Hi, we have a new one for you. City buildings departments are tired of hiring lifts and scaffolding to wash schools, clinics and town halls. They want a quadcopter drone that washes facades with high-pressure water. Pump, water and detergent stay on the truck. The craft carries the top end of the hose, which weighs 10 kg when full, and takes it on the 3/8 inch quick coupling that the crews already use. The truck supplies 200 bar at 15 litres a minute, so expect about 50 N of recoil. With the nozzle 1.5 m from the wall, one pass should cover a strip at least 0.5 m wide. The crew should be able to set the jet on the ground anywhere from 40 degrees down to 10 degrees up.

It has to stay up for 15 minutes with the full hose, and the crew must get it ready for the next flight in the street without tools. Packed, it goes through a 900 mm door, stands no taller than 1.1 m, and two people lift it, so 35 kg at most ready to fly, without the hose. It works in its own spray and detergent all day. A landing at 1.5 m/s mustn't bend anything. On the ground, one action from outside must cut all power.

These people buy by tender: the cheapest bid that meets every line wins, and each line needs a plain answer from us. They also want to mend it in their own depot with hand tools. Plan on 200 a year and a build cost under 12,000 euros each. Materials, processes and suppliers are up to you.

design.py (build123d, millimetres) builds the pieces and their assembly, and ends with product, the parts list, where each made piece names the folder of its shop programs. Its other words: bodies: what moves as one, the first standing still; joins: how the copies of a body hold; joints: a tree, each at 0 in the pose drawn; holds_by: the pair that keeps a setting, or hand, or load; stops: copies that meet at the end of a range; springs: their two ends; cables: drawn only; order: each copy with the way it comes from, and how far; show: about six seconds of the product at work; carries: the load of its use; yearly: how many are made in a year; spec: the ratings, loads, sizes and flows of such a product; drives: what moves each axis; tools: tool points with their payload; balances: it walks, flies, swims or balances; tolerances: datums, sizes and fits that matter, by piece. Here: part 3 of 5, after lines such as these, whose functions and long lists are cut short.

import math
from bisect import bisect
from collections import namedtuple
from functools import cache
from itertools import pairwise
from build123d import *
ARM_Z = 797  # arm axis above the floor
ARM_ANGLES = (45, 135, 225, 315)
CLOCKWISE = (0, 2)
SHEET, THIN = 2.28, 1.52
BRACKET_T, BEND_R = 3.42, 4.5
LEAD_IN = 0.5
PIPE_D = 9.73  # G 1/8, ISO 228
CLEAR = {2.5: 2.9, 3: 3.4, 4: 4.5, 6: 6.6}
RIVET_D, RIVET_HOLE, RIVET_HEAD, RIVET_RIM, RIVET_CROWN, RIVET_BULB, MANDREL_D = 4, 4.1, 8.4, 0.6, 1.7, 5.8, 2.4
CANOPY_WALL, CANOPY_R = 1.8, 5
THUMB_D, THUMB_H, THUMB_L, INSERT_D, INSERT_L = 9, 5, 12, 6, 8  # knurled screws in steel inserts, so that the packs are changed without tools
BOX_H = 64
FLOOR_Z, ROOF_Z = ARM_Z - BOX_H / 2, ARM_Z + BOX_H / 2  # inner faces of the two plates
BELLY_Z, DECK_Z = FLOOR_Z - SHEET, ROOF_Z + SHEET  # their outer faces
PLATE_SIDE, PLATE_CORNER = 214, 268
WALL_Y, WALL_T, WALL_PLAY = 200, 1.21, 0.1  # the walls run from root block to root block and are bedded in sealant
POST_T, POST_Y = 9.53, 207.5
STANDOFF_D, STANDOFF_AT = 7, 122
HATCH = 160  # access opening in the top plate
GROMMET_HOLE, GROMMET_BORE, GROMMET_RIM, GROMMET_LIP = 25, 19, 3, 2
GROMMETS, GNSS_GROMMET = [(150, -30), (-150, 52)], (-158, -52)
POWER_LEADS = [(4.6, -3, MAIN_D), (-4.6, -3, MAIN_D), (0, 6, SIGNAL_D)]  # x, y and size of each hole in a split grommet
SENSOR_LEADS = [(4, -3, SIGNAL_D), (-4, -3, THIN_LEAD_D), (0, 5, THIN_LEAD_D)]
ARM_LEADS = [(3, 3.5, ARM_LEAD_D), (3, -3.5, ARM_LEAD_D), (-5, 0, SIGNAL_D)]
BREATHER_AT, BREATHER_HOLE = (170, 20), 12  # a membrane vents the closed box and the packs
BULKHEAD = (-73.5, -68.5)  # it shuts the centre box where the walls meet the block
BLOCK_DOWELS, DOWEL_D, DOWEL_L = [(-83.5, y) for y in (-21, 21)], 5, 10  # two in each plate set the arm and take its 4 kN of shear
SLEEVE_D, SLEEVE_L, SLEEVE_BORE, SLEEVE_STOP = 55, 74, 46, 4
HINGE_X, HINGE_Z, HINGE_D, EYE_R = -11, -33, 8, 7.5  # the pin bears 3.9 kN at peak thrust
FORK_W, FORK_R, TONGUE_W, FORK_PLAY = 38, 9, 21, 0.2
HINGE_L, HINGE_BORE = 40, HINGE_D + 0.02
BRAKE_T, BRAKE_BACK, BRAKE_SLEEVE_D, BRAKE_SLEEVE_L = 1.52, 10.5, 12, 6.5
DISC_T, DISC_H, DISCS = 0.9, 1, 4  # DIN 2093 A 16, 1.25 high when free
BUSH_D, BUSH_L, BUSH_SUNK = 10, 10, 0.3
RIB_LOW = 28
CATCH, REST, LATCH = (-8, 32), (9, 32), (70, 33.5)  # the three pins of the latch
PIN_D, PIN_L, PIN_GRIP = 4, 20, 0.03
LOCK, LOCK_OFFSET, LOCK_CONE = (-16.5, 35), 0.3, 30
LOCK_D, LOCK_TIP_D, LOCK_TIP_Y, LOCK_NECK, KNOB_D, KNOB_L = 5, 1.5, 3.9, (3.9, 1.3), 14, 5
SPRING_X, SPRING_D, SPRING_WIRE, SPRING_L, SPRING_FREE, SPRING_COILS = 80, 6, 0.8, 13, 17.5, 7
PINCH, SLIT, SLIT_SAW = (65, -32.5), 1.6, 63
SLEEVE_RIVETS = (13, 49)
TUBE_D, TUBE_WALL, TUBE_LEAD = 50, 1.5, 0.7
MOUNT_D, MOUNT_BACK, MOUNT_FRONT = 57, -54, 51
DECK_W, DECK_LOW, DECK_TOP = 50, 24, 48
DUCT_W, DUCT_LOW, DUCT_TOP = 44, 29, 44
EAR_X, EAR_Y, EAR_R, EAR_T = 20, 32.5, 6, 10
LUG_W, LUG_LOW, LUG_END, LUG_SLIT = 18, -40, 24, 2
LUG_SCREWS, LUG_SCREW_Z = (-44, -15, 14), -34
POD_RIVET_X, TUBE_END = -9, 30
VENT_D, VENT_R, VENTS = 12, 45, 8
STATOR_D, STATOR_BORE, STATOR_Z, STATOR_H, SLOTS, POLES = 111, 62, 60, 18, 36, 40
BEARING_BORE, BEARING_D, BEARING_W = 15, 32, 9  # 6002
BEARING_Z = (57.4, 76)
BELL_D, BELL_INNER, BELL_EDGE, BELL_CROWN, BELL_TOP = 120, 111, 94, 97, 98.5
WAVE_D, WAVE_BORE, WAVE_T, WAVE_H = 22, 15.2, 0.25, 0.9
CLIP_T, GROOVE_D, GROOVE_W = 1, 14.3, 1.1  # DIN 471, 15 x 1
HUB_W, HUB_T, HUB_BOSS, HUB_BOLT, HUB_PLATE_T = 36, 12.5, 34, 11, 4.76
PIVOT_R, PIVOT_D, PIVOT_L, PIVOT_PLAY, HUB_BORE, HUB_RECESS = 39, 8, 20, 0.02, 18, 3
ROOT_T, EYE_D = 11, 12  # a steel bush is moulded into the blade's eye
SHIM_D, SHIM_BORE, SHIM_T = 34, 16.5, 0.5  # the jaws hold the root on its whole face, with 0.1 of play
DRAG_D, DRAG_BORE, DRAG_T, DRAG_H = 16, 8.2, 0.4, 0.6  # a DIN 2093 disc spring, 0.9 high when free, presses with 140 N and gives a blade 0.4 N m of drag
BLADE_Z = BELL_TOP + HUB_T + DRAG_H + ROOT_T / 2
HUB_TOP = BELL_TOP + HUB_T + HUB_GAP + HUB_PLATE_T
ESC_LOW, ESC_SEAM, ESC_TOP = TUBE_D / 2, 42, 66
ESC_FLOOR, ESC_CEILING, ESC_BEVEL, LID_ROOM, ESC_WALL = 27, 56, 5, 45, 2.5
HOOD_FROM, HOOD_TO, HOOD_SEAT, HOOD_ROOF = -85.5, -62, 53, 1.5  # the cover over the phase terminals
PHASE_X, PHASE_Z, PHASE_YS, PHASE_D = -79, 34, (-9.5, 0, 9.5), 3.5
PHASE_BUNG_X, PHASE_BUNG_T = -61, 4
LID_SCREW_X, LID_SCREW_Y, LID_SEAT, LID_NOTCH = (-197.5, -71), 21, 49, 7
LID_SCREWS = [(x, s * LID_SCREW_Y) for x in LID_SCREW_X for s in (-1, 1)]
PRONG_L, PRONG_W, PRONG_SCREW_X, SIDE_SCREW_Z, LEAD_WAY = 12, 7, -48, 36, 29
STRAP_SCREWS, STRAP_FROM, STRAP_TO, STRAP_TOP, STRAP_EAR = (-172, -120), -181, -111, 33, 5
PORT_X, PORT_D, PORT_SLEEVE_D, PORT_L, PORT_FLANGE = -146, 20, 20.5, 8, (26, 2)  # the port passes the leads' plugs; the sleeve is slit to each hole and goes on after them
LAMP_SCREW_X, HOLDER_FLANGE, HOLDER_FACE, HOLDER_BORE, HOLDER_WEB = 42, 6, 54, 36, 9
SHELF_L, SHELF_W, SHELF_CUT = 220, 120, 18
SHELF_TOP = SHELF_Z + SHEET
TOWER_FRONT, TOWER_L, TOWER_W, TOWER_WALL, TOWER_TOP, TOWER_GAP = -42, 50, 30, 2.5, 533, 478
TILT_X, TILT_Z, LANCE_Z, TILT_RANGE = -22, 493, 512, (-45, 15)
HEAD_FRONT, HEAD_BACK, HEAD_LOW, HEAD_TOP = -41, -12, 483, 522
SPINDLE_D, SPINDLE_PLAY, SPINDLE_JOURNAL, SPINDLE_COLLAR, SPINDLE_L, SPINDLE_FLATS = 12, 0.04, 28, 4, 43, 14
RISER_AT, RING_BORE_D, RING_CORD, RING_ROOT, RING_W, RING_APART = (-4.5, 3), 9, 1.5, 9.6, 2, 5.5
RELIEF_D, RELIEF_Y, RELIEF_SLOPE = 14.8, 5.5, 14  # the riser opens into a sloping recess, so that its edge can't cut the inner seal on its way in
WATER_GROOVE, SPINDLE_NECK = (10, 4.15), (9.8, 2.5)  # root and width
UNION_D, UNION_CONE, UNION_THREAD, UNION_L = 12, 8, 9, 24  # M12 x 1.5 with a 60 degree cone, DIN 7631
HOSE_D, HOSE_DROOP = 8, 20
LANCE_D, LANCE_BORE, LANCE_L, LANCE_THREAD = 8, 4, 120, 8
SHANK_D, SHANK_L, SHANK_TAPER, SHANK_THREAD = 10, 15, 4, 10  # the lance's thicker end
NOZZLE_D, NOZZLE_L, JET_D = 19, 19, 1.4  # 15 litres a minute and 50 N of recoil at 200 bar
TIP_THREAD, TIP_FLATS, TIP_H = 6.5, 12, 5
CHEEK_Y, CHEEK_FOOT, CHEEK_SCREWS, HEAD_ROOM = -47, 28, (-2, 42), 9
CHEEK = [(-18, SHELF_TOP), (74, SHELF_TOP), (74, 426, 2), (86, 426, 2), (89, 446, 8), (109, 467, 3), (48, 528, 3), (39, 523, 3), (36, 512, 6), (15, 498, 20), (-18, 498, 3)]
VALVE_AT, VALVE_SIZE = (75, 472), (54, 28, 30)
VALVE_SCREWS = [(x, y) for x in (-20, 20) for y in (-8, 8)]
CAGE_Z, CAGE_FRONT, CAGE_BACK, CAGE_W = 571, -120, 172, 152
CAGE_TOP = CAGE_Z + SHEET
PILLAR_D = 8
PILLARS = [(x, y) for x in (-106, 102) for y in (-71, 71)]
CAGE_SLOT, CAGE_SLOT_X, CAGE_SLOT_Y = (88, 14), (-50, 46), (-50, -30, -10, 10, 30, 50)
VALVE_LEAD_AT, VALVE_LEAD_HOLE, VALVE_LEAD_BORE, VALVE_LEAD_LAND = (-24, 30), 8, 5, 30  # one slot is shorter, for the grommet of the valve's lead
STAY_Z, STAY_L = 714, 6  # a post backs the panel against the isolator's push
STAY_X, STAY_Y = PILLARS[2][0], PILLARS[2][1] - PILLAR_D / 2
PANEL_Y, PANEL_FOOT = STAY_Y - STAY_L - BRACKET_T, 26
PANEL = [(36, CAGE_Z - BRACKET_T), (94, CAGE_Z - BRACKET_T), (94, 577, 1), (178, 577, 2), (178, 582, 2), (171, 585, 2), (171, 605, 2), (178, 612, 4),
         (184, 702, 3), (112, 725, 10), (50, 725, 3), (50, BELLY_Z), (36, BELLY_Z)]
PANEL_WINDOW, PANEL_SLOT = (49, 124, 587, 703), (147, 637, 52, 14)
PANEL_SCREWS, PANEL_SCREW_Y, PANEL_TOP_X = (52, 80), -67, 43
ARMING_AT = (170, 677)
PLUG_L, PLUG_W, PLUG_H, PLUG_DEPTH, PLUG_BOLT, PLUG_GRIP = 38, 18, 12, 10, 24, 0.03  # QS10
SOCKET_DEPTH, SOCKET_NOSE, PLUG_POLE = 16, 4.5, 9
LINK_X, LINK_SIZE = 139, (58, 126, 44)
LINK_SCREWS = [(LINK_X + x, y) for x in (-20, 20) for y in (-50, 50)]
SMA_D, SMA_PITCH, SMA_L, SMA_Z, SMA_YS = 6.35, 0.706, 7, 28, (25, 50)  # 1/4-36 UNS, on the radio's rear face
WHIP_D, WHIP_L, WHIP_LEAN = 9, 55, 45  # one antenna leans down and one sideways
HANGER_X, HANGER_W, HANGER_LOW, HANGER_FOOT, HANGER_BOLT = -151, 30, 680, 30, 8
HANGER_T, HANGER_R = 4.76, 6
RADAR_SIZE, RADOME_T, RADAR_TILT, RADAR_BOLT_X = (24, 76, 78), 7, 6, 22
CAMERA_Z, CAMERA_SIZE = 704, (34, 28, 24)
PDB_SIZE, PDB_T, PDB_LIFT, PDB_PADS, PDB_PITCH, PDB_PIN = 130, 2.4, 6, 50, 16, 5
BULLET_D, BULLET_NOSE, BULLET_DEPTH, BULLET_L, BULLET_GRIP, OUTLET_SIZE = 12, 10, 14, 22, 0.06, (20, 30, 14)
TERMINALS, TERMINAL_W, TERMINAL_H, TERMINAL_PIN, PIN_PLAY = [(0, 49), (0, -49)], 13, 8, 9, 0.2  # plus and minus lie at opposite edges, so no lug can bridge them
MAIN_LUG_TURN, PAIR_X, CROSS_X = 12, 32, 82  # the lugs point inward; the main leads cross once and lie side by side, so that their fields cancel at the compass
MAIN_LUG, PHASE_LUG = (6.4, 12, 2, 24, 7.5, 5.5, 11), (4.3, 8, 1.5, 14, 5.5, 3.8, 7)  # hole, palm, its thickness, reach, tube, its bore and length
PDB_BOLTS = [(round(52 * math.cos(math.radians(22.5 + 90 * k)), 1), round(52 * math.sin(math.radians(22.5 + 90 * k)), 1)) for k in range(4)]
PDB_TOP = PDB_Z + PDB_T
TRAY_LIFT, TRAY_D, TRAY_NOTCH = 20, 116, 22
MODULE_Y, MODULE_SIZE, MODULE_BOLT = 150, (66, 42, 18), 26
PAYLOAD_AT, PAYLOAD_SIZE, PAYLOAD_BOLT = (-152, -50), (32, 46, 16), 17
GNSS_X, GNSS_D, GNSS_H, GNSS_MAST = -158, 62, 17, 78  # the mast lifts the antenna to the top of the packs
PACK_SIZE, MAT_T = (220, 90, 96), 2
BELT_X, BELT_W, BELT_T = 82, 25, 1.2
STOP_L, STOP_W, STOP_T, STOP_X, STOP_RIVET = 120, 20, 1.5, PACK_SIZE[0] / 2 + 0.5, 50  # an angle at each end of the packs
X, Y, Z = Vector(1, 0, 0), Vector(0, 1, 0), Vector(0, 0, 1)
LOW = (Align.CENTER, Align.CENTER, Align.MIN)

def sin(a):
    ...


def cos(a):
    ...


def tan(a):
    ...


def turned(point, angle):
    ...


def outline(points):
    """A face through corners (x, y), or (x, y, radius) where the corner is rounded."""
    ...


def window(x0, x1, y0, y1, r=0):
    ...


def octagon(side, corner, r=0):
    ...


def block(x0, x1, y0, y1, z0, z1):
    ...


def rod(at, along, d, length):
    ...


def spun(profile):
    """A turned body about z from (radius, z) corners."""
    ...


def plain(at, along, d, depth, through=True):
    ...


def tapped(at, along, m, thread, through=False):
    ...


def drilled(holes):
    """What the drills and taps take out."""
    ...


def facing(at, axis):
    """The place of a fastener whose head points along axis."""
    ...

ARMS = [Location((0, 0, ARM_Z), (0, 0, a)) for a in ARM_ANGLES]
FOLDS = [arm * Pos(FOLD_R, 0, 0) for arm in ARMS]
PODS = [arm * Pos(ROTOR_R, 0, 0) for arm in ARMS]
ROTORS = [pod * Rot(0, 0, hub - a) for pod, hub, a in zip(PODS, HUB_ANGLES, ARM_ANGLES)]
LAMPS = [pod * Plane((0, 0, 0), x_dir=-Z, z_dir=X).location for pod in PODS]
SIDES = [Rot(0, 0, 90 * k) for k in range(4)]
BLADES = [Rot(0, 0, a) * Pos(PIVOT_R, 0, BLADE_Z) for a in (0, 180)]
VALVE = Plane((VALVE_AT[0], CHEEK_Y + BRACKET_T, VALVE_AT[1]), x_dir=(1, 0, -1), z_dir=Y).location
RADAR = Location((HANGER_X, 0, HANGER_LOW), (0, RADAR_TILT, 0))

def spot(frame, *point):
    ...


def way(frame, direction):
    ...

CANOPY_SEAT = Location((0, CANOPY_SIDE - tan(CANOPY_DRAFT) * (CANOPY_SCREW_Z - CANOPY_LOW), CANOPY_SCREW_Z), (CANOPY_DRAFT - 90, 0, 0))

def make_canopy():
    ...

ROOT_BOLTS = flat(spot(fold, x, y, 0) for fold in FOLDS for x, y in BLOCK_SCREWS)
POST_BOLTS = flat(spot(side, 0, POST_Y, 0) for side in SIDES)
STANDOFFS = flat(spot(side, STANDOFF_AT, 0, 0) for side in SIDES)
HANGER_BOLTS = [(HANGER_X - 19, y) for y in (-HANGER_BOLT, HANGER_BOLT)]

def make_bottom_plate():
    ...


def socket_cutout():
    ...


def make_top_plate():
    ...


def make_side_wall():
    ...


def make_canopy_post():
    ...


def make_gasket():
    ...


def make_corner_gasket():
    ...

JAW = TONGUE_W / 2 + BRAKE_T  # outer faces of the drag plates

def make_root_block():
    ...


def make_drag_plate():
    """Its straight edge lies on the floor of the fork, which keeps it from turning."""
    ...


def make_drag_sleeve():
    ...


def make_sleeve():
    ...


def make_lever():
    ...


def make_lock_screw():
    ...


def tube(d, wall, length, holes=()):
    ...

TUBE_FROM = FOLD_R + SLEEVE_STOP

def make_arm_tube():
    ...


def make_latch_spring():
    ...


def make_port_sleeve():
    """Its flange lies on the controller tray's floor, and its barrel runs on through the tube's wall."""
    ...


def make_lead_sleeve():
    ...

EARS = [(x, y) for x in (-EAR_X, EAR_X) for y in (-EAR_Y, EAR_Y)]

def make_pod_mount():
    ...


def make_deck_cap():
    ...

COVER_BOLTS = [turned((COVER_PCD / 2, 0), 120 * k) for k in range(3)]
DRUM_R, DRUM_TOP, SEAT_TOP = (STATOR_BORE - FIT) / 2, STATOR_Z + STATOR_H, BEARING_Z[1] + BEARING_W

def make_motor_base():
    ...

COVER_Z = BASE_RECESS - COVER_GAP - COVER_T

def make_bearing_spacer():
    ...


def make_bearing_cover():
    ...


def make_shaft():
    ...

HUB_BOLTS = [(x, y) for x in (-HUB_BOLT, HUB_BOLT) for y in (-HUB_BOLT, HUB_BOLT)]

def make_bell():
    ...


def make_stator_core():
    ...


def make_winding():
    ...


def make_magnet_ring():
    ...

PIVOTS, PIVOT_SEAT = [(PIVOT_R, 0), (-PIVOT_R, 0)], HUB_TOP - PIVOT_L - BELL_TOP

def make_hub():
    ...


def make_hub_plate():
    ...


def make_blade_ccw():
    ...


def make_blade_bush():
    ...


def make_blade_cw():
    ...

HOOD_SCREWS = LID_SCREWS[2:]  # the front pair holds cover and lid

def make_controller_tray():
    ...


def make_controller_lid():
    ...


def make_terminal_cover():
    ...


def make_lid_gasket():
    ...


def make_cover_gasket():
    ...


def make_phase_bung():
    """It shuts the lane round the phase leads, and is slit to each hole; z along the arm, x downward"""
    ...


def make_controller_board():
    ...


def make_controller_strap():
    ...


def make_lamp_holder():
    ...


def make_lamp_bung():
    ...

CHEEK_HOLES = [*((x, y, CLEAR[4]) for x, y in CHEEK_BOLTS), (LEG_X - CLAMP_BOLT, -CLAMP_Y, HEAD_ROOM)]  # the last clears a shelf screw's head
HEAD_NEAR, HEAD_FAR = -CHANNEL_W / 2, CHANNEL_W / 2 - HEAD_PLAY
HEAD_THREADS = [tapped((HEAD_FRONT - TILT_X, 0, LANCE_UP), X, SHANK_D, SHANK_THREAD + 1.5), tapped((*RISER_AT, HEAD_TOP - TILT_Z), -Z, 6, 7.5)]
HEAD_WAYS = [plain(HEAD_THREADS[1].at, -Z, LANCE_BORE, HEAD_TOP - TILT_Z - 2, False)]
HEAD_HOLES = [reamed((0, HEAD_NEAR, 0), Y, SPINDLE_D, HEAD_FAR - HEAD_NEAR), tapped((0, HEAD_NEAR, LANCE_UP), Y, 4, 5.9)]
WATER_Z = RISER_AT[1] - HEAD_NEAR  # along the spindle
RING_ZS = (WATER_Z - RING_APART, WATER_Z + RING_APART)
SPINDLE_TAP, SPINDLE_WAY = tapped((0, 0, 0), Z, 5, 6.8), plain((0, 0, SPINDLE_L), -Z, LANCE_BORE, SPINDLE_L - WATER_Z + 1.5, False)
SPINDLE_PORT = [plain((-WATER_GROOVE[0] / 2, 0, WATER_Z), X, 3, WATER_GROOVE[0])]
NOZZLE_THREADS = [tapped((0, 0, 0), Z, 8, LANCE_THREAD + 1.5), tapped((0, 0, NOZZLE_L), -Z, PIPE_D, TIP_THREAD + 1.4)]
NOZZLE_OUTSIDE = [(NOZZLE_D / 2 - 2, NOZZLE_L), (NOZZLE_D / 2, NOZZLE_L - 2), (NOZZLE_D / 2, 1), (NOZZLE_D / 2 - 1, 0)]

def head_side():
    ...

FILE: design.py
def make_lance_head():
    with BuildPart() as head:
        with BuildSketch(Plane.XZ.offset(-HEAD_NEAR)):
            add(head_side())
        extrude(amount=HEAD_NEAR - HEAD_FAR)
        add(drilled(HEAD_HOLES[:1]), mode=Mode.SUBTRACT)
        chamfer(head.faces().filter_by(Axis.Y).edges(), LEAD_IN)
        with BuildSketch():
            add(outline([(0, RELIEF_Y), (RELIEF_D / 2, RELIEF_Y), (0, RELIEF_Y - RELIEF_D / 2 / tan(RELIEF_SLOPE))]))
        revolve(axis=Axis.Y, mode=Mode.SUBTRACT)
        for holes in (HEAD_THREADS, HEAD_WAYS, HEAD_HOLES[1:]):
            add(drilled(holes), mode=Mode.SUBTRACT)
    return head.part


SPINDLE_R, COLLAR_TOP = (SPINDLE_D - SPINDLE_PLAY) / 2, SPINDLE_JOURNAL + SPINDLE_COLLAR
SPINDLE_STEM = [(SPINDLE_R - LEAD_IN, 0), (SPINDLE_R, LEAD_IN), (SPINDLE_R, SPINDLE_JOURNAL)]
SPINDLE_STUD = [(UNION_D / 2 - 1, SPINDLE_L), (UNION_D / 2, SPINDLE_L - 1), (UNION_D / 2, COLLAR_TOP)]
SPINDLE_GROOVES = [*((z, RING_ROOT, RING_W) for z in RING_ZS), (WATER_Z, *WATER_GROOVE), (COLLAR_TOP + SPINDLE_NECK[1] / 2, *SPINDLE_NECK)]  # middle, root, width
CONE_L = (UNION_CONE - LANCE_BORE) / 2 / tan(30)


def union_cone(at):
    return Solid.make_cone(UNION_CONE / 2, LANCE_BORE / 2, CONE_L, Plane(at, z_dir=-Z))


def make_spindle():
    with BuildPart() as spindle:
        with BuildSketch(Plane.XZ):
            add(outline([(0, 0), *SPINDLE_STEM, *reversed(SPINDLE_STUD), (0, SPINDLE_L)]))
            add([window(root / 2, SPINDLE_D, z - width / 2, z + width / 2) for z, root, width in SPINDLE_GROOVES], mode=Mode.SUBTRACT)
        revolve(axis=Axis.Z)
        with BuildSketch(Plane.XY.offset(SPINDLE_JOURNAL)):
            RegularPolygon(SPINDLE_FLATS / 2, 6, major_radius=False)
        extrude(amount=SPINDLE_COLLAR)
        add([*drilled([SPINDLE_TAP, SPINDLE_WAY]), union_cone((0, 0, SPINDLE_L))], mode=Mode.SUBTRACT)
        add(rod((-SPINDLE_D, 0, WATER_Z), X, SPINDLE_PORT[0].d, 2 * SPINDLE_D), mode=Mode.SUBTRACT)
    return spindle.part


LANCE_OUTSIDE = [(LANCE_D / 2, 0), (LANCE_D / 2, LANCE_L - SHANK_L - SHANK_TAPER), (SHANK_D / 2, LANCE_L - SHANK_L), (SHANK_D / 2, LANCE_L)]


def make_lance():
    with BuildPart() as lance:
        with BuildSketch(Plane.XZ):
            add(outline([*LANCE_OUTSIDE, (LANCE_BORE / 2, LANCE_L), (LANCE_BORE / 2, 0)]))
        revolve(axis=Axis.Z)
    return lance.part


def make_nozzle():
    """The holder for a standard tip."""
    with BuildPart() as nozzle:
        with BuildSketch(Plane.XZ):
            add(outline([(0, 0), (0, NOZZLE_L), *NOZZLE_OUTSIDE]))
        revolve(axis=Axis.Z)
        add(drilled(NOZZLE_THREADS), mode=Mode.SUBTRACT)
    return nozzle.part


def make_fan_tip():
    """A V-slot across the end of the tapered bore spreads the jet sideways."""
    with BuildPart() as tip:
        with BuildSketch():
            RegularPolygon(TIP_FLATS / 2, 6, major_radius=False)
        extrude(amount=TIP_H)
        add(rod((0, 0, 0), -Z, PIPE_D, TIP_THREAD))
        add(spun([(0, -TIP_THREAD), (LANCE_BORE / 2, -TIP_THREAD), (LANCE_BORE / 2, 0), (JET_D / 2, 2), (JET_D / 2, TIP_H), (0, TIP_H)]), mode=Mode.SUBTRACT)
        with BuildSketch(Plane.XZ):
            add(outline([(0, 2.5), (1.2, TIP_H), (-1.2, TIP_H)]))
        extrude(amount=TIP_FLATS, both=True, mode=Mode.SUBTRACT)
    return tip.part


def cheek_face():
    with BuildSketch() as face:
        add(outline(CHEEK))
        with Locations(*((p.X, p.Z) for p in (spot(VALVE, x, y, 0) for x, y in VALVE_SCREWS))):
            Circle(CLEAR[4] / 2, mode=Mode.SUBTRACT)
    return face.sketch


def make_valve_plate():
    y, z, top, t = CHEEK_Y, SHELF_TOP, TOWER_TOP, BRACKET_T
    with BuildPart() as plate:
        with BuildSketch(Plane.YZ):
            add(outline([(y, top), (y, z, BEND_R + t), (y + CHEEK_FOOT, z), (y + CHEEK_FOOT, z + t), (y + t, z + t, BEND_R), (y + t, top)]))
        extrude(amount=SHELF_L, both=True)
        with BuildSketch(Plane.XZ):
            add(cheek_face())
        extrude(amount=SHELF_W, mode=Mode.INTERSECT)
        add([rod((*at, z), Z, d, t) for *at, d in CHEEK_HOLES], mode=Mode.SUBTRACT)
    return plate.part


VALVE_HOLES = [tapped((x, y, 0), Z, 4, 8) for x, y in VALVE_SCREWS]
VALVE_PORT, VALVE_COIL, VALVE_STUD = 17, 36, 12  # inlet and outlet stand on the free face, with room for a socket's sleeve and a spanner
VALVE_OUTLET = Vector(-VALVE_PORT, 0, VALVE_SIZE[2] + VALVE_STUD)


def make_valve():
    length, width, depth = VALVE_SIZE
    with BuildPart() as valve:
        Box(length, width, depth, align=LOW)
        add([rod((0, width / 2, depth / 2), Y, width, VALVE_COIL), rod(VALVE_OUTLET, -Z, UNION_D, VALVE_STUD)])  # coil and outlet
        with Locations((VALVE_PORT, 0, depth)):
            add(spun([(0, 0), (9, 0), (9, 6), (7, 6), (7, 11), (5.6, 12), (5.6, 15), (7, 16), (7, 22), (6, 24), (0, 24)]))  # 3/8 inch quick plug
        add([rod((VALVE_PORT, 0, depth / 2), Z, 6, 60), rod((-VALVE_PORT, 0, depth / 2 + 3), X, 5, 2 * VALVE_PORT), rod((-VALVE_PORT, 0, depth / 2), Z, LANCE_BORE, 40), union_cone(VALVE_OUTLET)], mode=Mode.SUBTRACT)
        add(drilled(VALVE_HOLES), mode=Mode.SUBTRACT)
    return valve.part


def make_hose_union():
    """Swivel nut, nipple and ferrule; the stud's end lies on z = 0."""
    with BuildPart() as union:
        with BuildSketch(Plane.XY.offset(-UNION_THREAD)):
            RegularPolygon(SPINDLE_FLATS / 2, 6, major_radius=False)
        extrude(amount=UNION_THREAD + 5)
        add(rod((0, 0, 0), Z, HOSE_D + 3, UNION_L))
        add(rod((0, 0, 0.5), -Z, UNION_D, UNION_THREAD + 0.5), mode=Mode.SUBTRACT)
        add([union_cone((0, 0, 0)), rod((0, 0, 0), Z, UNION_CONE, 1)])
        add(rod((0, 0, -UNION_THREAD), Z, LANCE_BORE - 0.5, UNION_THREAD + UNION_L), mode=Mode.SUBTRACT)
    return union.part

# ---------------------------------------------------------------- cage and sensors
PILLAR_L = BELLY_Z - CAGE_TOP
PILLAR_HOLES = [tapped((0, 0, 0), Z, 4, 10), tapped((0, 0, PILLAR_L), -Z, 4, 10), tapped((0, -PILLAR_D / 2, STAY_Z - CAGE_TOP), Y, 3, PILLAR_D, True)]
PANEL_BOLTS = [(x, PANEL_SCREW_Y) for x in PANEL_SCREWS]


def make_cage_floor():
    with BuildPart() as floor:
        with BuildSketch():
            add(window(CAGE_FRONT, CAGE_BACK, -CAGE_W / 2, CAGE_W / 2, 5))
            for x, y in ((x, y) for x in CAGE_SLOT_X for y in CAGE_SLOT_Y):
                land = VALVE_LEAD_LAND * (x == CAGE_SLOT_X[0] and y == VALVE_LEAD_AT[1])
                with Locations((x - land / 2, y)):
                    RectangleRounded(CAGE_SLOT[0] - land, CAGE_SLOT[1], 4, mode=Mode.SUBTRACT)
            with Locations(VALVE_LEAD_AT):
                Circle(VALVE_LEAD_HOLE / 2, mode=Mode.SUBTRACT)
            with Locations(*PILLARS, *PANEL_BOLTS, *LINK_SCREWS):
                Circle(CLEAR[4] / 2, mode=Mode.SUBTRACT)
        extrude(amount=SHEET)
    return floor.part


def make_cage_pillar():
    with BuildPart() as pillar:
        Cylinder(PILLAR_D / 2, PILLAR_L, align=LOW)
        add(drilled(PILLAR_HOLES), mode=Mode.SUBTRACT)
    return pillar.part


def panel_face():
    with BuildSketch() as face:
        add(outline(PANEL))
        add(window(*PANEL_WINDOW, 4), mode=Mode.SUBTRACT)
        with Locations(PANEL_SLOT[:2]):
            SlotOverall(*PANEL_SLOT[2:], rotation=90, mode=Mode.SUBTRACT)
        with Locations((STAY_X, STAY_Z)):
            Circle(CLEAR[3] / 2 + 0.2, mode=Mode.SUBTRACT)
        with Locations(ARMING_AT):
            add(socket_cutout(), rotation=90, mode=Mode.SUBTRACT)
    return face.sketch


def make_cage_panel():
    y, tip, t = PANEL_Y, PANEL_Y + PANEL_FOOT, BRACKET_T
    low, outer = CAGE_Z - t, BEND_R + t
    with BuildPart() as panel:
        with BuildSketch(Plane.YZ):
            add(outline([(tip, low), (tip, CAGE_Z), (y + t, CAGE_Z, BEND_R), (y + t, BELLY_Z - t, BEND_R), (tip, BELLY_Z - t), (tip, BELLY_Z), (y, BELLY_Z, outer), (y, low, outer)]))
        extrude(amount=PLATE_SIDE)
        with BuildSketch(Plane.XZ):
            add(panel_face())
        extrude(amount=PLATE_SIDE, mode=Mode.INTERSECT)
        add([*(rod((*at, low), Z, CLEAR[4], t) for at in PANEL_BOLTS), rod((PANEL_TOP_X, PANEL_SCREW_Y, BELLY_Z), -Z, CLEAR[4], t)], mode=Mode.SUBTRACT)
    return panel.part


RADAR_HOLES = [tapped((RADAR_BOLT_X, y, 0), -Z, 4, 8) for y in (-HANGER_BOLT, HANGER_BOLT)]
CAMERA_HOLES = [tapped((0, y, 0), -X, 3, 7) for y in (-HANGER_BOLT, HANGER_BOLT)]
LINK_HOLES = [tapped((x - LINK_X, y, 0), Z, 4, 9) for x, y in LINK_SCREWS]


SMA_SOCKETS = [Vector(LINK_SIZE[0] / 2, y, SMA_Z) for y in SMA_YS]


def sma_thread(outside, start, end):
    return {"male": outside, "d": SMA_D, "pitch": SMA_PITCH, "from": list(start), "to": list(end)}


def make_radio():
    with BuildPart() as radio:
        add(case(LINK_SIZE, 5, LINK_HOLES))
        add([rod(at, X, SMA_D, SMA_L) for at in SMA_SOCKETS])
    return radio.part


def make_antenna():
    """A dipole on a knuckle; the socket's end lies on z = 0."""
    knuckle = Vector(0, 0, WHIP_D)
    with BuildPart() as antenna:
        with BuildSketch(Plane.XY.offset(1 - SMA_L)):
            RegularPolygon(4, 6, major_radius=False)
        extrude(amount=SMA_L + 1)
        add(rod((0, 0, 2), Z, WHIP_D - 1, WHIP_D - 2))
        with Locations(knuckle):
            Sphere(WHIP_D / 2 + 0.5)
        add(Location(knuckle, (0, WHIP_LEAN, 0)) * spun([(0, 0), (WHIP_D / 2, 0), (WHIP_D / 2 - 1, WHIP_L, 2), (0, WHIP_L)]))
        add(rod((0, 0, 0), -Z, SMA_D, SMA_L), mode=Mode.SUBTRACT)
    return antenna.part


def make_sensor_hanger():
    x, t, outer, slope = HANGER_X, HANGER_T, HANGER_R + HANGER_T, tan(RADAR_TILT)
    toe, above = spot(RADAR, HANGER_FOOT, 0, 0), spot(RADAR, HANGER_FOOT, 0, t)
    with BuildPart() as hanger:
        with BuildSketch(Plane.XZ):
            add(outline([(x, HANGER_LOW, outer), (toe.X, toe.Z), (above.X, above.Z), (x + t, HANGER_LOW + t / cos(RADAR_TILT) - t * slope, HANGER_R), (x + t, BELLY_Z, outer),
                         (x - HANGER_FOOT, BELLY_Z), (x - HANGER_FOOT, BELLY_Z - t), (x, BELLY_Z - t, HANGER_R)]))
        extrude(amount=HANGER_W / 2, both=True)
        add([rod((*at, BELLY_Z), -Z, CLEAR[4], t) for at in HANGER_BOLTS], mode=Mode.SUBTRACT)
        add([rod(spot(RADAR, *h.at), way(RADAR, Z), CLEAR[4], t) for h in RADAR_HOLES], mode=Mode.SUBTRACT)
        add([rod((x, h.at.Y, CAMERA_Z), X, CLEAR[3], t) for h in CAMERA_HOLES], mode=Mode.SUBTRACT)
    return hanger.part


def make_radar_case():
    depth, width, height = RADAR_SIZE
    with BuildPart() as case:
        with BuildSketch(Plane.YZ.offset(RADOME_T - 3)):
            add(window(-width / 2, width / 2, -height, 0, 6))
        extrude(amount=depth)
        add([block(depth, depth + RADOME_T, y - 2, y + 2, -height, -14) for y in range(-28, 29, 8)], mode=Mode.SUBTRACT)  # cooling ribs
        add(drilled(RADAR_HOLES), mode=Mode.SUBTRACT)
    return case.part


def make_radome():
    _, width, height = RADAR_SIZE
    with BuildPart() as radome:
        with BuildSketch(Plane.YZ.offset(RADOME_T - 3)):
            add(window(1 - width / 2, width / 2 - 1, 1 - height, -1, 6))
        extrude(amount=-RADOME_T)
        fillet(radome.faces().sort_by(Axis.X)[0].edges(), 3)
    return radome.part


def make_camera():
    length, width, height = CAMERA_SIZE
    with BuildPart() as camera:
        Box(length, width, height, align=(Align.MAX, Align.CENTER, Align.CENTER))
        fillet(camera.edges().filter_by(Axis.X), 4)
        add(rod((-length, 0, 0), -X, 17, 13))
        add([rod((-length - 12, 0, 0), -X, 12, 1), *drilled(CAMERA_HOLES)], mode=Mode.SUBTRACT)
    return camera.part


# ---------------------------------------------------------------- electrics
MODULE_HOLES = [tapped((x, 0, 0), Z, 3, 7) for x in (-MODULE_BOLT, MODULE_BOLT)]
PAYLOAD_HOLES = [tapped((0, y, 0), Z, 3, 7) for y in (-PAYLOAD_BOLT, PAYLOAD_BOLT)]
TERMINAL_HOLE = [tapped((0, 0, TERMINAL_H), -Z, 6, TERMINAL_H + PDB_T, True)]
STOP_HOLES = [plain((STANDOFF_AT - STOP_X, y, STOP_T), -Z, d, STOP_T) for y, d in ((-STOP_RIVET, RIVET_HOLE), (0, CLEAR[3]), (STOP_RIVET, RIVET_HOLE))]
FLANGE_T = 6
POWER_SOCKET_HOLES = [tapped((x, 0, 0), -Z, 3, FLANGE_T, True) for x in (-PLUG_BOLT, PLUG_BOLT)]


def case(size, radius, holes=(), ribs=0):
    """A sealed unit that stands on z = 0."""
    with BuildPart() as unit:
        with BuildSketch():
            RectangleRounded(*size[:2], radius)
        extrude(amount=size[2])
        for k in range(ribs):
            y = (k + 1) * size[1] / (ribs + 1) - size[1] / 2
            add(block(-size[0], size[0], y - 1.5, y + 1.5, size[2] - 3, size[2]), mode=Mode.SUBTRACT)
        if holes:
            add(drilled(holes), mode=Mode.SUBTRACT)
    return unit.part


def make_distribution_board():
    with BuildPart() as board:
        with BuildSketch():
            add(octagon(PDB_SIZE / 2, PDB_SIZE / 2))
            with Locations(*PDB_BOLTS):
                Circle(1.6, mode=Mode.SUBTRACT)
            with Locations(*(turned((PDB_PADS, s * PDB_PITCH / 2), a) for a in ARM_ANGLES for s in (1, -1))):
                Circle((PDB_PIN + PIN_PLAY) / 2, mode=Mode.SUBTRACT)
            with Locations(*TERMINALS):
                Circle((TERMINAL_PIN + PIN_PLAY) / 2, mode=Mode.SUBTRACT)
        extrude(amount=PDB_T)
    return board.part


def make_controller_shelf():
    with BuildPart() as shelf:
        with BuildSketch():
            Circle(TRAY_D / 2)
            RectangleRounded(36, 26, 6, mode=Mode.SUBTRACT)
            with Locations(*((x, 1.2 * y) for x, y in TERMINALS)):
                RectangleRounded(TRAY_NOTCH, 2 * TRAY_NOTCH, 6, mode=Mode.SUBTRACT)  # a driver reaches the main terminals through them
            with Locations(*PDB_BOLTS):
                Circle(CLEAR[3] / 2, mode=Mode.SUBTRACT)
        extrude(amount=THIN)
    return shelf.part


POLES_AT = [(OUTLET_SIZE[0] - 6, s * PDB_PITCH / 2, OUTLET_SIZE[2] / 2) for s in (1, -1)]  # mouths of plus and minus


def make_arm_socket():
    length, width, height = OUTLET_SIZE
    front = POLES_AT[0][0]
    with BuildPart() as socket:
        add(block(front - length, front, -width / 2, width / 2, 0, height))
        add([rod(at, -X, BULLET_NOSE, BULLET_DEPTH) for at in POLES_AT], mode=Mode.SUBTRACT)
        add([rod((0, y, 0), -Z, PDB_PIN, PDB_T + 1) for _, y, _ in POLES_AT])
    return socket.part


def make_arm_plug():
    nose = (BULLET_NOSE + BULLET_GRIP) / 2
    return spun([(0, -BULLET_DEPTH), (nose - LEAD_IN, -BULLET_DEPTH), (nose, LEAD_IN - BULLET_DEPTH), (nose, 0), (BULLET_D / 2, 0), (BULLET_D / 2, BULLET_L, 2), (0, BULLET_L)])


def make_main_terminal():
    with BuildPart() as terminal:
        Box(TERMINAL_W, TERMINAL_W, TERMINAL_H, align=LOW)
        add(rod((0, 0, 0), -Z, TERMINAL_PIN, PDB_T))
        add(drilled(TERMINAL_HOLE), mode=Mode.SUBTRACT)
    return terminal.part


def ring_lug(hole, palm, t, reach, d, bore, barrel):
    """A crimped cable lug: its palm lies on z = 0, and the wire leaves along x."""
    with BuildPart() as lug:
        with BuildSketch():
            Circle(palm / 2)
            add(window(0, reach - barrel + 1, -palm / 2, palm / 2))
            Circle(hole / 2, mode=Mode.SUBTRACT)
        extrude(amount=t)
        add(rod((reach, 0, d / 2 + 0.05), -X, d, barrel))
        add(rod((reach, 0, d / 2), -X, bore, barrel - 1.5), mode=Mode.SUBTRACT)
    return lug.part


def plug_key(grip=0):
    """The keyed section of a QS10 pair: round at one end, bevelled at the other."""
    x, y = PLUG_L / 2 - 1.5 + grip, PLUG_W / 2 - 1.5 + grip
    return outline([(-x, -y, 4), (x - 3, -y), (x, 3 - y), (x, y - 3), (x - 3, y), (-x, y, 4)])


def make_power_socket():
    with BuildPart() as socket:
        with BuildSketch():
            RectangleRounded(2 * PLUG_BOLT + 8, PLUG_W + 3, 3)
        extrude(amount=-FLANGE_T)
        with BuildSketch(Plane.XY.offset(SOCKET_NOSE)):
            RectangleRounded(PLUG_L, PLUG_W, 2)
        extrude(amount=-SOCKET_DEPTH)
        with BuildSketch(Plane.XY.offset(SOCKET_NOSE)):
            add(plug_key())
        extrude(amount=-PLUG_DEPTH, mode=Mode.SUBTRACT)
        add(drilled(POWER_SOCKET_HOLES), mode=Mode.SUBTRACT)
    return socket.part


def make_power_plug():
    with BuildPart() as plug:
        with BuildSketch(Plane.XY.offset(SOCKET_NOSE)):
            RectangleRounded(PLUG_L, PLUG_W, 2)
        extrude(amount=PLUG_H)
        with BuildSketch(Plane.XY.offset(SOCKET_NOSE)):
            add(plug_key(PLUG_GRIP))
        extrude(amount=-PLUG_DEPTH)
    return plug.part


def make_gnss():
    with BuildPart() as puck:
        with BuildSketch(Plane.XZ):
            add(outline([(0, 0), (20, 0), (20, 3), (5, 6), (5, GNSS_MAST), (GNSS_D / 2, GNSS_MAST), (GNSS_D / 2, GNSS_MAST + GNSS_H, 7), (0, GNSS_MAST + GNSS_H)]))
        revolve(axis=Axis.Z)
    return puck.part


def make_battery_mat():
    with BuildPart() as mat:
        with BuildSketch():
            RectangleRounded(PACK_SIZE[0], 2 * PACK_SIZE[1] - 6, 8)
            add(octagon(HATCH / 2, HATCH / 2 + 8, 8), mode=Mode.SUBTRACT)
        extrude(amount=MAT_T)
    return mat.part


def make_battery_stop():
    with BuildPart() as stop:
        with BuildSketch(Plane.XZ):
            add(outline([(0, 0), (STOP_W, 0), (STOP_W, STOP_T), (STOP_T, STOP_T), (STOP_T, STOP_W), (0, STOP_W)]))
        extrude(amount=STOP_L / 2, both=True)
        add(drilled(STOP_HOLES), mode=Mode.SUBTRACT)
    return stop.part


def make_pack():
    with BuildPart() as pack:
        Box(*PACK_SIZE, align=LOW)
        fillet(pack.edges().filter_by(Axis.X), 4)
    return pack.part


def make_belt():
    y, top = PACK_SIZE[1], SHEET + MAT_T + PACK_SIZE[2]
    with BuildPart() as belt:
        with BuildSketch(Plane.YZ):
            add(outline([(-y - BELT_T, -BELT_T, 2), (y + BELT_T, -BELT_T, 2), (y + BELT_T, top + BELT_T, 4 + BELT_T), (-y - BELT_T, top + BELT_T, 4 + BELT_T)]))
            add(outline([(-y, 0, 0.8), (y, 0, 0.8), (y, top, 4), (-y, top, 4)]), mode=Mode.SUBTRACT)
        extrude(amount=BELT_W / 2, both=True)
    return belt.part


# ---------------------------------------------------------------- standard parts
CAP_HEADS = {3: (5.5, 3, 2.5), 4: (7, 4, 3), 6: (10, 6, 5)}  # ISO 4762: head, height, key
BUTTON_HEADS = {2.5: (4.7, 1.4, 1.5), 3: (5.7, 1.65, 2), 4: (7.6, 2.2, 2.5), 5: (9.5, 2.75, 3), 6: (10.5, 3.3, 4)}  # ISO 7380
NUTS = {3: (5.5, 2.4, 4), 4: (7, 3.2, 5), 6: (10, 5.2, 7)}  # ISO 10511: flats, hexagon, height
WASHERS = {4: (4.3, 9, 0.8), 6: (6.4, 12, 1.6)}  # ISO 7089: bore, outside, thickness
SHOULDER = (8, 6, 11, 13, 5.5)  # ISO 7379: shoulder, thread, its length, head, height
EYE_BOLT_D, EYE_BOLT_PITCH, EYE_BOLT_L = 6, 1, 13  # thread
EYE_BOLT_COLLAR, EYE_BOLT_E, EYE_BOLT_OUTER, EYE_BOLT_INNER, EYE_BOLT_H = 20, 6, 36, 20, 36  # collar and ring


def with_socket(profile, top, key, depth):
    with BuildPart() as screw:
        add(spun(profile))
        with BuildSketch(Plane.XY.offset(top)):
            RegularPolygon(key / 2, 6, major_radius=False)
        extrude(amount=-depth, mode=Mode.SUBTRACT)
    return screw.part


@cache
def cap_screw(m, length):
    head, height, key = CAP_HEADS[m]
    return with_socket([(0, -length), (m / 2, -length), (m / 2, 0), (head / 2, 0), (head / 2, height, 0.1 * m), (0, height)], height, key, 0.55 * height)


@cache
def button_screw(m, length):
    head, height, key = BUTTON_HEADS[m]
    return with_socket([(0, -length), (m / 2, -length), (m / 2, 0), (head / 2, 0), (head / 2, 0.15 * height), (0.33 * head, height, height), (0, height)], height, key, 0.6 * height)


def shoulder_screw(length):
    """The shoulder's end lies on z = 0."""
    d, m, thread, head, height = SHOULDER
    top = length + height
    return with_socket([(0, -thread), (m / 2, -thread), (m / 2, 0), (d / 2 - 0.01, 0), (d / 2 - 0.01, length), (head / 2, length), (head / 2, top, 0.6), (0, top)], top, d / 2, 3)


@cache
def lock_nut(m):
    flats, hexagon, height = NUTS[m]
    with BuildPart() as nut:
        with BuildSketch():
            RegularPolygon(flats / 2, 6, major_radius=False)
        extrude(amount=hexagon)
        Cylinder(0.45 * flats, height, align=LOW)
        Cylinder(m / 2, height, align=LOW, mode=Mode.SUBTRACT)
    return nut.part


def flat_ring(bore, outside, thickness):
    return tube(outside, (outside - bore) / 2, thickness)


def disc_spring(t, height):
    return spun([(DRAG_BORE / 2, height - t), (DRAG_D / 2, 0), (DRAG_D / 2, t), (DRAG_BORE / 2, height)])


def set_screw(m, length):
    return with_socket([(0, -length), (m / 2, -length), (m / 2, 0), (0, 0)], 0, m / 2, 0.4 * length)


def make_thumb_screw(d=THUMB_D, height=THUMB_H, length=THUMB_L):
    with BuildPart() as screw:
        add(spun([(0, -length), (2, -length), (2, 0), (d / 2, 0), (d / 2, height, 0.8), (0, height)]))
        with BuildSketch(Plane.XY.offset(1)):
            with PolarLocations(d / 2, 2 * d):
                Rectangle(0.6, 0.6, rotation=45)
        extrude(amount=height, mode=Mode.SUBTRACT)
    return screw.part


def washer(m):
    return flat_ring(*WASHERS[m])


def make_eye_bolt_bolt():
    wire = (EYE_BOLT_OUTER - EYE_BOLT_INNER) / 2
    middle = EYE_BOLT_H - EYE_BOLT_OUTER / 2
    with BuildPart() as bolt:
        Cylinder(EYE_BOLT_D / 2, EYE_BOLT_L, align=(Align.CENTER, Align.CENTER, Align.MAX))
        chamfer(bolt.faces().sort_by(Axis.Z)[0].edges(), EYE_BOLT_PITCH * 0.6)
        # the collar rises as a cone into the ring
        Cylinder(EYE_BOLT_COLLAR / 2, 0.45 * EYE_BOLT_E, align=(Align.CENTER, Align.CENTER, Align.MIN))
        with Locations((0, 0, 0.45 * EYE_BOLT_E)):
            Cone(0.49 * EYE_BOLT_COLLAR, 0.28 * wire, 0.55 * EYE_BOLT_E, align=(Align.CENTER, Align.CENTER, Align.MIN))
        with Locations(Location((0, 0, middle), (90, 0, 0))):
            Torus(EYE_BOLT_OUTER / 2 - wire / 2, wire / 2)
    return bolt.part


def blind_rivet(grip):
    """As set in a stack of that thickness, with its mandrel broken off in the head."""
    r, head, bore, bulb = RIVET_D / 2, RIVET_HEAD / 2, MANDREL_D / 2, RIVET_BULB / 2
    with BuildPart() as rivet:
        with BuildSketch(Plane.XZ):
            add(outline([(0, 0.5), (bore, 0.5), (bore, RIVET_CROWN), (0.7 * head, 0.85 * RIVET_CROWN, 3), (head, RIVET_RIM), (head, 0), (r, 0), (r, -grip), (bulb, -grip - 0.4), (bulb, -grip - r),
                         (0.9 * r, -grip - 1.3 * RIVET_D), (0, -grip - 1.3 * RIVET_D)]))
        revolve(axis=Axis.Z)
    return rivet.part


def dowel_pin(d, length):
    r, c = d / 2, d / 10
    return spun([(0, 0), (r - c, 0), (r, c), (r, length - c), (r - c, length), (0, length)])


def make_circlip():
    r = GROOVE_D / 2
    with BuildPart() as ring:
        with BuildSketch():
            with Locations((0, 0.44)):
                Circle(r + 1.76)
            add(window(-5, 5, -r - 2.6, -4, 1))
            Circle(r, mode=Mode.SUBTRACT)
            add(window(-1.65, 1.65, -2 * r, 0), mode=Mode.SUBTRACT)
            with Locations((-3.3, -8.2), (3.3, -8.2)):
                Circle(0.85, mode=Mode.SUBTRACT)
        extrude(amount=CLIP_T)
    return ring.part


def make_wave_washer():
    rise = (WAVE_H - WAVE_T) / 2
    wave = lambda d: Edge.make_spline([(d / 2 * cos(a), d / 2 * sin(a), rise + rise * cos(3 * a)) for a in range(0, 360, 10)], periodic=True)
    with BuildPart() as washer:
        extrude(Face.make_surface_from_curves(wave(WAVE_BORE), wave(WAVE_D)), amount=WAVE_T, dir=Z)
    return washer.part


def grommet(hole, panel, leads, rim=GROMMET_RIM):
    """As it sits in the panel, with a hole (x, y, size) for each lead."""
    inner, outer, lip, r = hole / 2, hole / 2 + rim, GROMMET_LIP, 0.4 * GROMMET_LIP
    with BuildPart() as ring:
        add(spun([(0, lip), (outer, lip, r), (outer, 0, r), (inner, 0), (inner, -panel), (outer, -panel, r), (outer, -panel - lip, r), (0, -panel - lip)]))
        for x, y, d in leads:
            add(rod((x, y, lip), -Z, d, panel + 2 * lip), mode=Mode.SUBTRACT)
    return ring.part


def hex_standoff(length):
    with BuildPart() as standoff:
        with BuildSketch():
            RegularPolygon(2.75, 6, major_radius=False)
            Circle(1.5, mode=Mode.SUBTRACT)
        extrude(amount=length)
    return standoff.part


def o_ring(bore, cord):
    with BuildPart() as seal:
        Torus((bore + cord) / 2, cord / 2)
    return seal.part


# ---------------------------------------------------------------- places
def down(points, z):
    return [facing((x, y, z), Z) for x, y in points]


def up(points, z):
    return [facing((x, y, z), -Z) for x, y in points]


def both_sides(spots, half):
    return [facing((x, s * half, z), s * Y) for s in (1, -1) for x, z in spots]


def each(frames, places):
    return [frame * place for frame in frames for place in places]


ALONG_X = Plane((0, 0, 0), x_dir=-Z, z_dir=X).location
PADS = [(x, y) for x in (-29, 29) for y in (-15, 15)]
TILT = Pos(TILT_X, 0, TILT_Z)
LANCE_TIP = HEAD_FRONT + SHANK_THREAD - LANCE_L
PACK_Z = DECK_Z + MAT_T
CAMERA = Pos(HANGER_X, 0, CAMERA_Z)
ARM_SOCKETS = [Rot(0, 0, a) * Pos(PDB_PADS, 0, PDB_TOP) for a in ARM_ANGLES]
MAIN_LUGS = [Location((x, y, PDB_TOP + TERMINAL_H), (0, 0, math.copysign(90 - MAIN_LUG_TURN, -y))) for x, y in TERMINALS]
PHASE_LUGS = [Pos(PHASE_X, y, PHASE_Z) for y in PHASE_YS]
HINGE_END = HINGE_L - FORK_W / 2 - DISC_H - (DISCS - 1) * DISC_T  # the shoulder ends inside the drag sleeve, so that the nut sets the springs
HINGE_SEAT = JAW + BRAKE_SLEEVE_L
NOZZLE_END = LANCE_TIP + LANCE_THREAD - NOZZLE_L
SPINDLE = facing((TILT_X, HEAD_NEAR, TILT_Z), Y)
UNIONS = [VALVE * Pos(VALVE_OUTLET), SPINDLE * Pos(0, 0, SPINDLE_L)]
RADIO = Pos(LINK_X, 0, CAGE_TOP)
STOP_GRIP = SHEET + STOP_T
CW, CCW = [ROTORS[k] for k in CLOCKWISE], [rotor for k, rotor in enumerate(ROTORS) if k not in CLOCKWISE]
SLEEVE_GRIP, POD_GRIP = ((d - TUBE_D) / 2 + TUBE_WALL + 0.1 for d in (SLEEVE_D, MOUNT_D))


def copies(piece, places):
    return [place * piece for place in places]


if __name__ == "__main__":
    m3_8, m3_10, m4_10 = button_screw(3, 8), button_screw(3, 10), button_screw(4, 10)
    assembly = Compound(children=[
        Pos(0, 0, BELLY_Z) * make_bottom_plate(),  # Bottom plate-1
        Pos(0, 0, ROOF_Z) * make_top_plate(),  # Top plate-1
        *copies(make_side_wall(), each(SIDES, [Location((0, WALL_Y, ARM_Z), (90, 0, 0))])),  # Side wall
        *copies(make_canopy_post(), each(SIDES, [Pos(0, POST_Y, FLOOR_Z)])),  # Canopy post
        *copies(tube(STANDOFF_D, (STANDOFF_D - 3) / 2, BOX_H), down(STANDOFFS, FLOOR_Z)),  # Standoff
        *copies(m3_10, up(STANDOFFS, BELLY_Z) + down(STANDOFFS[::2], DECK_Z + STOP_T) + down(STANDOFFS[1::2], DECK_Z)),  # Standoff screw
        *copies(m4_10, up(ROOT_BOLTS + POST_BOLTS, BELLY_Z)),  # Bottom screw
        *copies(m4_10, down(ROOT_BOLTS + POST_BOLTS, DECK_Z)),  # Top screw
        *copies(make_gasket(), each(SIDES, [Pos(0, PLATE_SIDE, DECK_Z)])),  # Canopy gasket
        *copies(make_corner_gasket(), each(SIDES, [Rot(0, 0, 45) * Pos(0, PLATE_CORNER, DECK_Z)])),  # Corner gasket
        Pos(*GNSS_GROMMET, DECK_Z) * grommet(GROMMET_HOLE, SHEET, [(0, 0, GROMMET_BORE)]),  # Grommet-1
        Pos(*GROMMETS[0], FLOOR_Z) * grommet(GROMMET_HOLE, SHEET, POWER_LEADS),  # Power grommet-1
        Pos(*GROMMETS[1], FLOOR_Z) * grommet(GROMMET_HOLE, SHEET, SENSOR_LEADS),  # Sensor grommet-1
        Pos(*BREATHER_AT, FLOOR_Z) * grommet(BREATHER_HOLE, SHEET, [], 1),  # Breather-1
        Pos(0, 0, 0) * make_canopy(),  # Canopy-1
        *copies(flat_ring(4, INSERT_D, INSERT_L), each(SIDES, [CANOPY_SEAT * Pos(0, 0, -CANOPY_WALL - INSERT_L)])),  # Post insert
        *copies(washer(4), each(SIDES, [CANOPY_SEAT])),  # Canopy washer
        *copies(make_thumb_screw(), each(SIDES, [CANOPY_SEAT * Pos(0, 0, WASHERS[4][2])])),  # Canopy screw

        *copies(make_root_block(), FOLDS),  # Root block
        *copies(dowel_pin(DOWEL_D, DOWEL_L), each(FOLDS, up(BLOCK_DOWELS, DECK_Z - ARM_Z) + down(BLOCK_DOWELS, BELLY_Z - ARM_Z))),  # Root dowel
        *copies(grommet(GROMMET_HOLE, BULKHEAD[1] - BULKHEAD[0], ARM_LEADS, 1.5), each(FOLDS, [Pos(BULKHEAD[1], 0, 0) * ALONG_X])),  # Arm grommet
        *copies(make_sleeve(), FOLDS),  # Arm sleeve
        *copies(make_lever(), FOLDS),  # Latch lever
        *copies(make_lock_screw(), each(FOLDS, [facing((LOCK[0], LOCK_TIP_Y, LOCK[1]), Y)])),  # Lock screw
        *copies(make_latch_spring(), each(FOLDS, [Pos(SPRING_X, 0, RIB_LOW)])),  # Latch spring
        *copies(dowel_pin(PIN_D, PIN_L), each(FOLDS, [facing((x, -PIN_L / 2, z), Y) for x, z in (CATCH, REST, LATCH)])),  # Latch pin
        *copies(tube(BUSH_D, 1, BUSH_L), each(FOLDS, [facing((HINGE_X, s * (TONGUE_W / 2 - BUSH_SUNK), HINGE_Z), -s * Y) for s in (1, -1)])),  # Hinge bush
        *copies(make_drag_plate(), each(FOLDS, [Location((HINGE_X, y, HINGE_Z), (90, 0, 0)) for y in (JAW, BRAKE_T - JAW)])),  # Drag plate
        *copies(make_drag_sleeve(), each(FOLDS, [facing((HINGE_X, JAW, HINGE_Z), Y)])),  # Drag sleeve
        *copies(disc_spring(DISC_T, DISC_H), each(FOLDS, [facing((HINGE_X, -FORK_W / 2 - i * DISC_T, HINGE_Z), -Y) for i in range(DISCS)])),  # Hinge spring
        *copies(shoulder_screw(HINGE_L), each(FOLDS, [facing((HINGE_X, HINGE_END, HINGE_Z), -Y)])),  # Hinge screw
        *copies(washer(6), each(FOLDS, [facing((HINGE_X, HINGE_SEAT, HINGE_Z), Y)])),  # Hinge washer
        *copies(lock_nut(6), each(FOLDS, [facing((HINGE_X, HINGE_SEAT + WASHERS[6][2], HINGE_Z), Y)])),  # Hinge nut
        *copies(cap_screw(4, 20), each(FOLDS, [facing((PINCH[0], -TONGUE_W / 2, PINCH[1]), -Y)])),  # Sleeve screw
        *copies(blind_rivet(SLEEVE_GRIP), each(FOLDS, both_sides([(x, 0) for x in SLEEVE_RIVETS], SLEEVE_D / 2))),  # Sleeve rivet
        *copies(make_arm_tube(), each(ARMS, [Pos(TUBE_FROM, 0, 0) * ALONG_X])),  # Arm tube
        *copies(make_port_sleeve(), each(PODS, [Pos(PORT_X, 0, ESC_FLOOR)])),  # Port sleeve
        *copies(make_lead_sleeve(), each(PODS, [Pos(-VENT_R, 0, DUCT_TOP - 1)])),  # Lead sleeve

        *copies(make_pod_mount(), PODS),  # Pod mount
        *copies(cap_screw(4, 16), each(PODS, [facing((x, -LUG_W / 2, LUG_SCREW_Z), -Y) for x in LUG_SCREWS])),  # Pod screw
        *copies(blind_rivet(POD_GRIP), each(PODS, both_sides([(POD_RIVET_X, 0)], MOUNT_D / 2))),  # Pod rivet
        *copies(make_deck_cap(), each(LAMPS, [Pos(0, 0, MOUNT_FRONT)])),  # Deck cap
        *copies(make_motor_base(), PODS),  # Motor base
        *copies(cap_screw(4, 16), each(PODS, up(EARS, DECK_TOP - EAR_T))),  # Motor screw
        *copies(make_stator_core(), each(PODS, [Pos(0, 0, STATOR_Z)])),  # Stator core
        *copies(make_winding(), each(PODS, [Pos(0, 0, STATOR_Z)])),  # Stator winding
        *copies(tube(BEARING_D, 5.3, BEARING_W), each(PODS, [Pos(0, 0, z) for z in BEARING_Z])),  # Bearing outer ring
        *copies(tube(20.4, 2.7, BEARING_W), each(ROTORS, [Pos(0, 0, z) for z in BEARING_Z])),  # Bearing inner ring

        *copies(make_bearing_spacer(), each(PODS, [Pos(0, 0, BEARING_Z[0] + BEARING_W)])),  # Bearing spacer
        *copies(make_bearing_cover(), each(PODS, [Pos(0, 0, COVER_Z)])),  # Bearing cover
        *copies(button_screw(2.5, 6), each(PODS, up(COVER_BOLTS, COVER_Z))),  # Cover screw
        *copies(make_shaft(), ROTORS),  # Motor shaft
        *copies(make_circlip(), each(ROTORS, [Pos(0, 0, BEARING_Z[0] - CLIP_T)])),  # Circlip
        *copies(make_wave_washer(), each(ROTORS, [Pos(0, 0, SEAT_TOP)])),  # Wave washer
        *copies(make_bell(), ROTORS),  # Bell
        *copies(make_magnet_ring(), ROTORS),  # Magnet ring
        *copies(make_hub(), each(ROTORS, [Pos(0, 0, BELL_TOP)])),  # Propeller hub
        *copies(make_hub_plate(), each(ROTORS, [Pos(0, 0, HUB_TOP - HUB_PLATE_T)])),  # Hub plate
        *copies(button_screw(4, 40), each(ROTORS, down(HUB_BOLTS, HUB_TOP))),  # Hub screw
        *copies(make_blade_cw(), each(CW, BLADES)),  # Clockwise blade
        *copies(make_blade_ccw(), each(CCW, BLADES)),  # Anticlockwise blade
        *copies(make_blade_bush(), each(each(ROTORS, BLADES), [Pos(0, 0, -ROOT_T / 2)])),  # Blade bush
        *copies(disc_spring(DRAG_T, DRAG_H), each(ROTORS, down(PIVOTS, BELL_TOP + HUB_T))),  # Blade spring
        *copies(flat_ring(SHIM_BORE, SHIM_D, SHIM_T), each(ROTORS, down(PIVOTS, BELL_TOP + HUB_T))),  # Thrust ring
        *copies(flat_ring(DRAG_BORE, SHIM_D, SHIM_T), each(ROTORS, down(PIVOTS, BLADE_Z + ROOT_T / 2))),  # Blade washer
        *copies(shoulder_screw(PIVOT_L), each(ROTORS, down(PIVOTS, HUB_TOP - PIVOT_L))),  # Blade screw

        *copies(make_controller_tray(), PODS),  # Controller tray
        *copies(make_controller_lid(), PODS),  # Controller lid
        *copies(make_controller_board(), PODS),  # Speed controller
        *copies(make_lid_gasket(), each(PODS, [Pos(0, 0, ESC_SEAM)])),  # Lid gasket
        *copies(cap_screw(3, 12), each(PODS, down(LID_SCREWS[:2], LID_SEAT))),  # Lid screw
        *copies(make_phase_bung(), each(LAMPS, [Pos(0, 0, PHASE_BUNG_X)])),  # Phase bung
        *copies(ring_lug(*PHASE_LUG), each(PODS, PHASE_LUGS)),  # Phase lug
        *copies(button_screw(4, 6), each(each(PODS, PHASE_LUGS), [Pos(0, 0, PHASE_LUG[2])])),  # Phase screw
        *copies(make_cover_gasket(), each(PODS, [Pos(0, 0, DECK_TOP)])),  # Cover gasket
        *copies(make_terminal_cover(), PODS),  # Terminal cover
        *copies(cap_screw(3, 16), each(PODS, down(HOOD_SCREWS, HOOD_SEAT))),  # Terminal cover screw
        *copies(m3_10, each(PODS, both_sides([(PRONG_SCREW_X, SIDE_SCREW_Z)], DECK_W / 2))),  # Tray screw
        *copies(make_controller_strap(), PODS),  # Controller strap
        *copies(button_screw(3, 6), each(PODS, both_sides([(x, SIDE_SCREW_Z) for x in STRAP_SCREWS], TUBE_D / 2 + THIN))),  # Strap screw
        *copies(make_lamp_holder(), LAMPS),  # Lamp holder
        *copies(make_lamp_bung(), each(LAMPS, [Pos(0, 0, HOLDER_FACE - HOLDER_WEB)])),  # Lamp bung
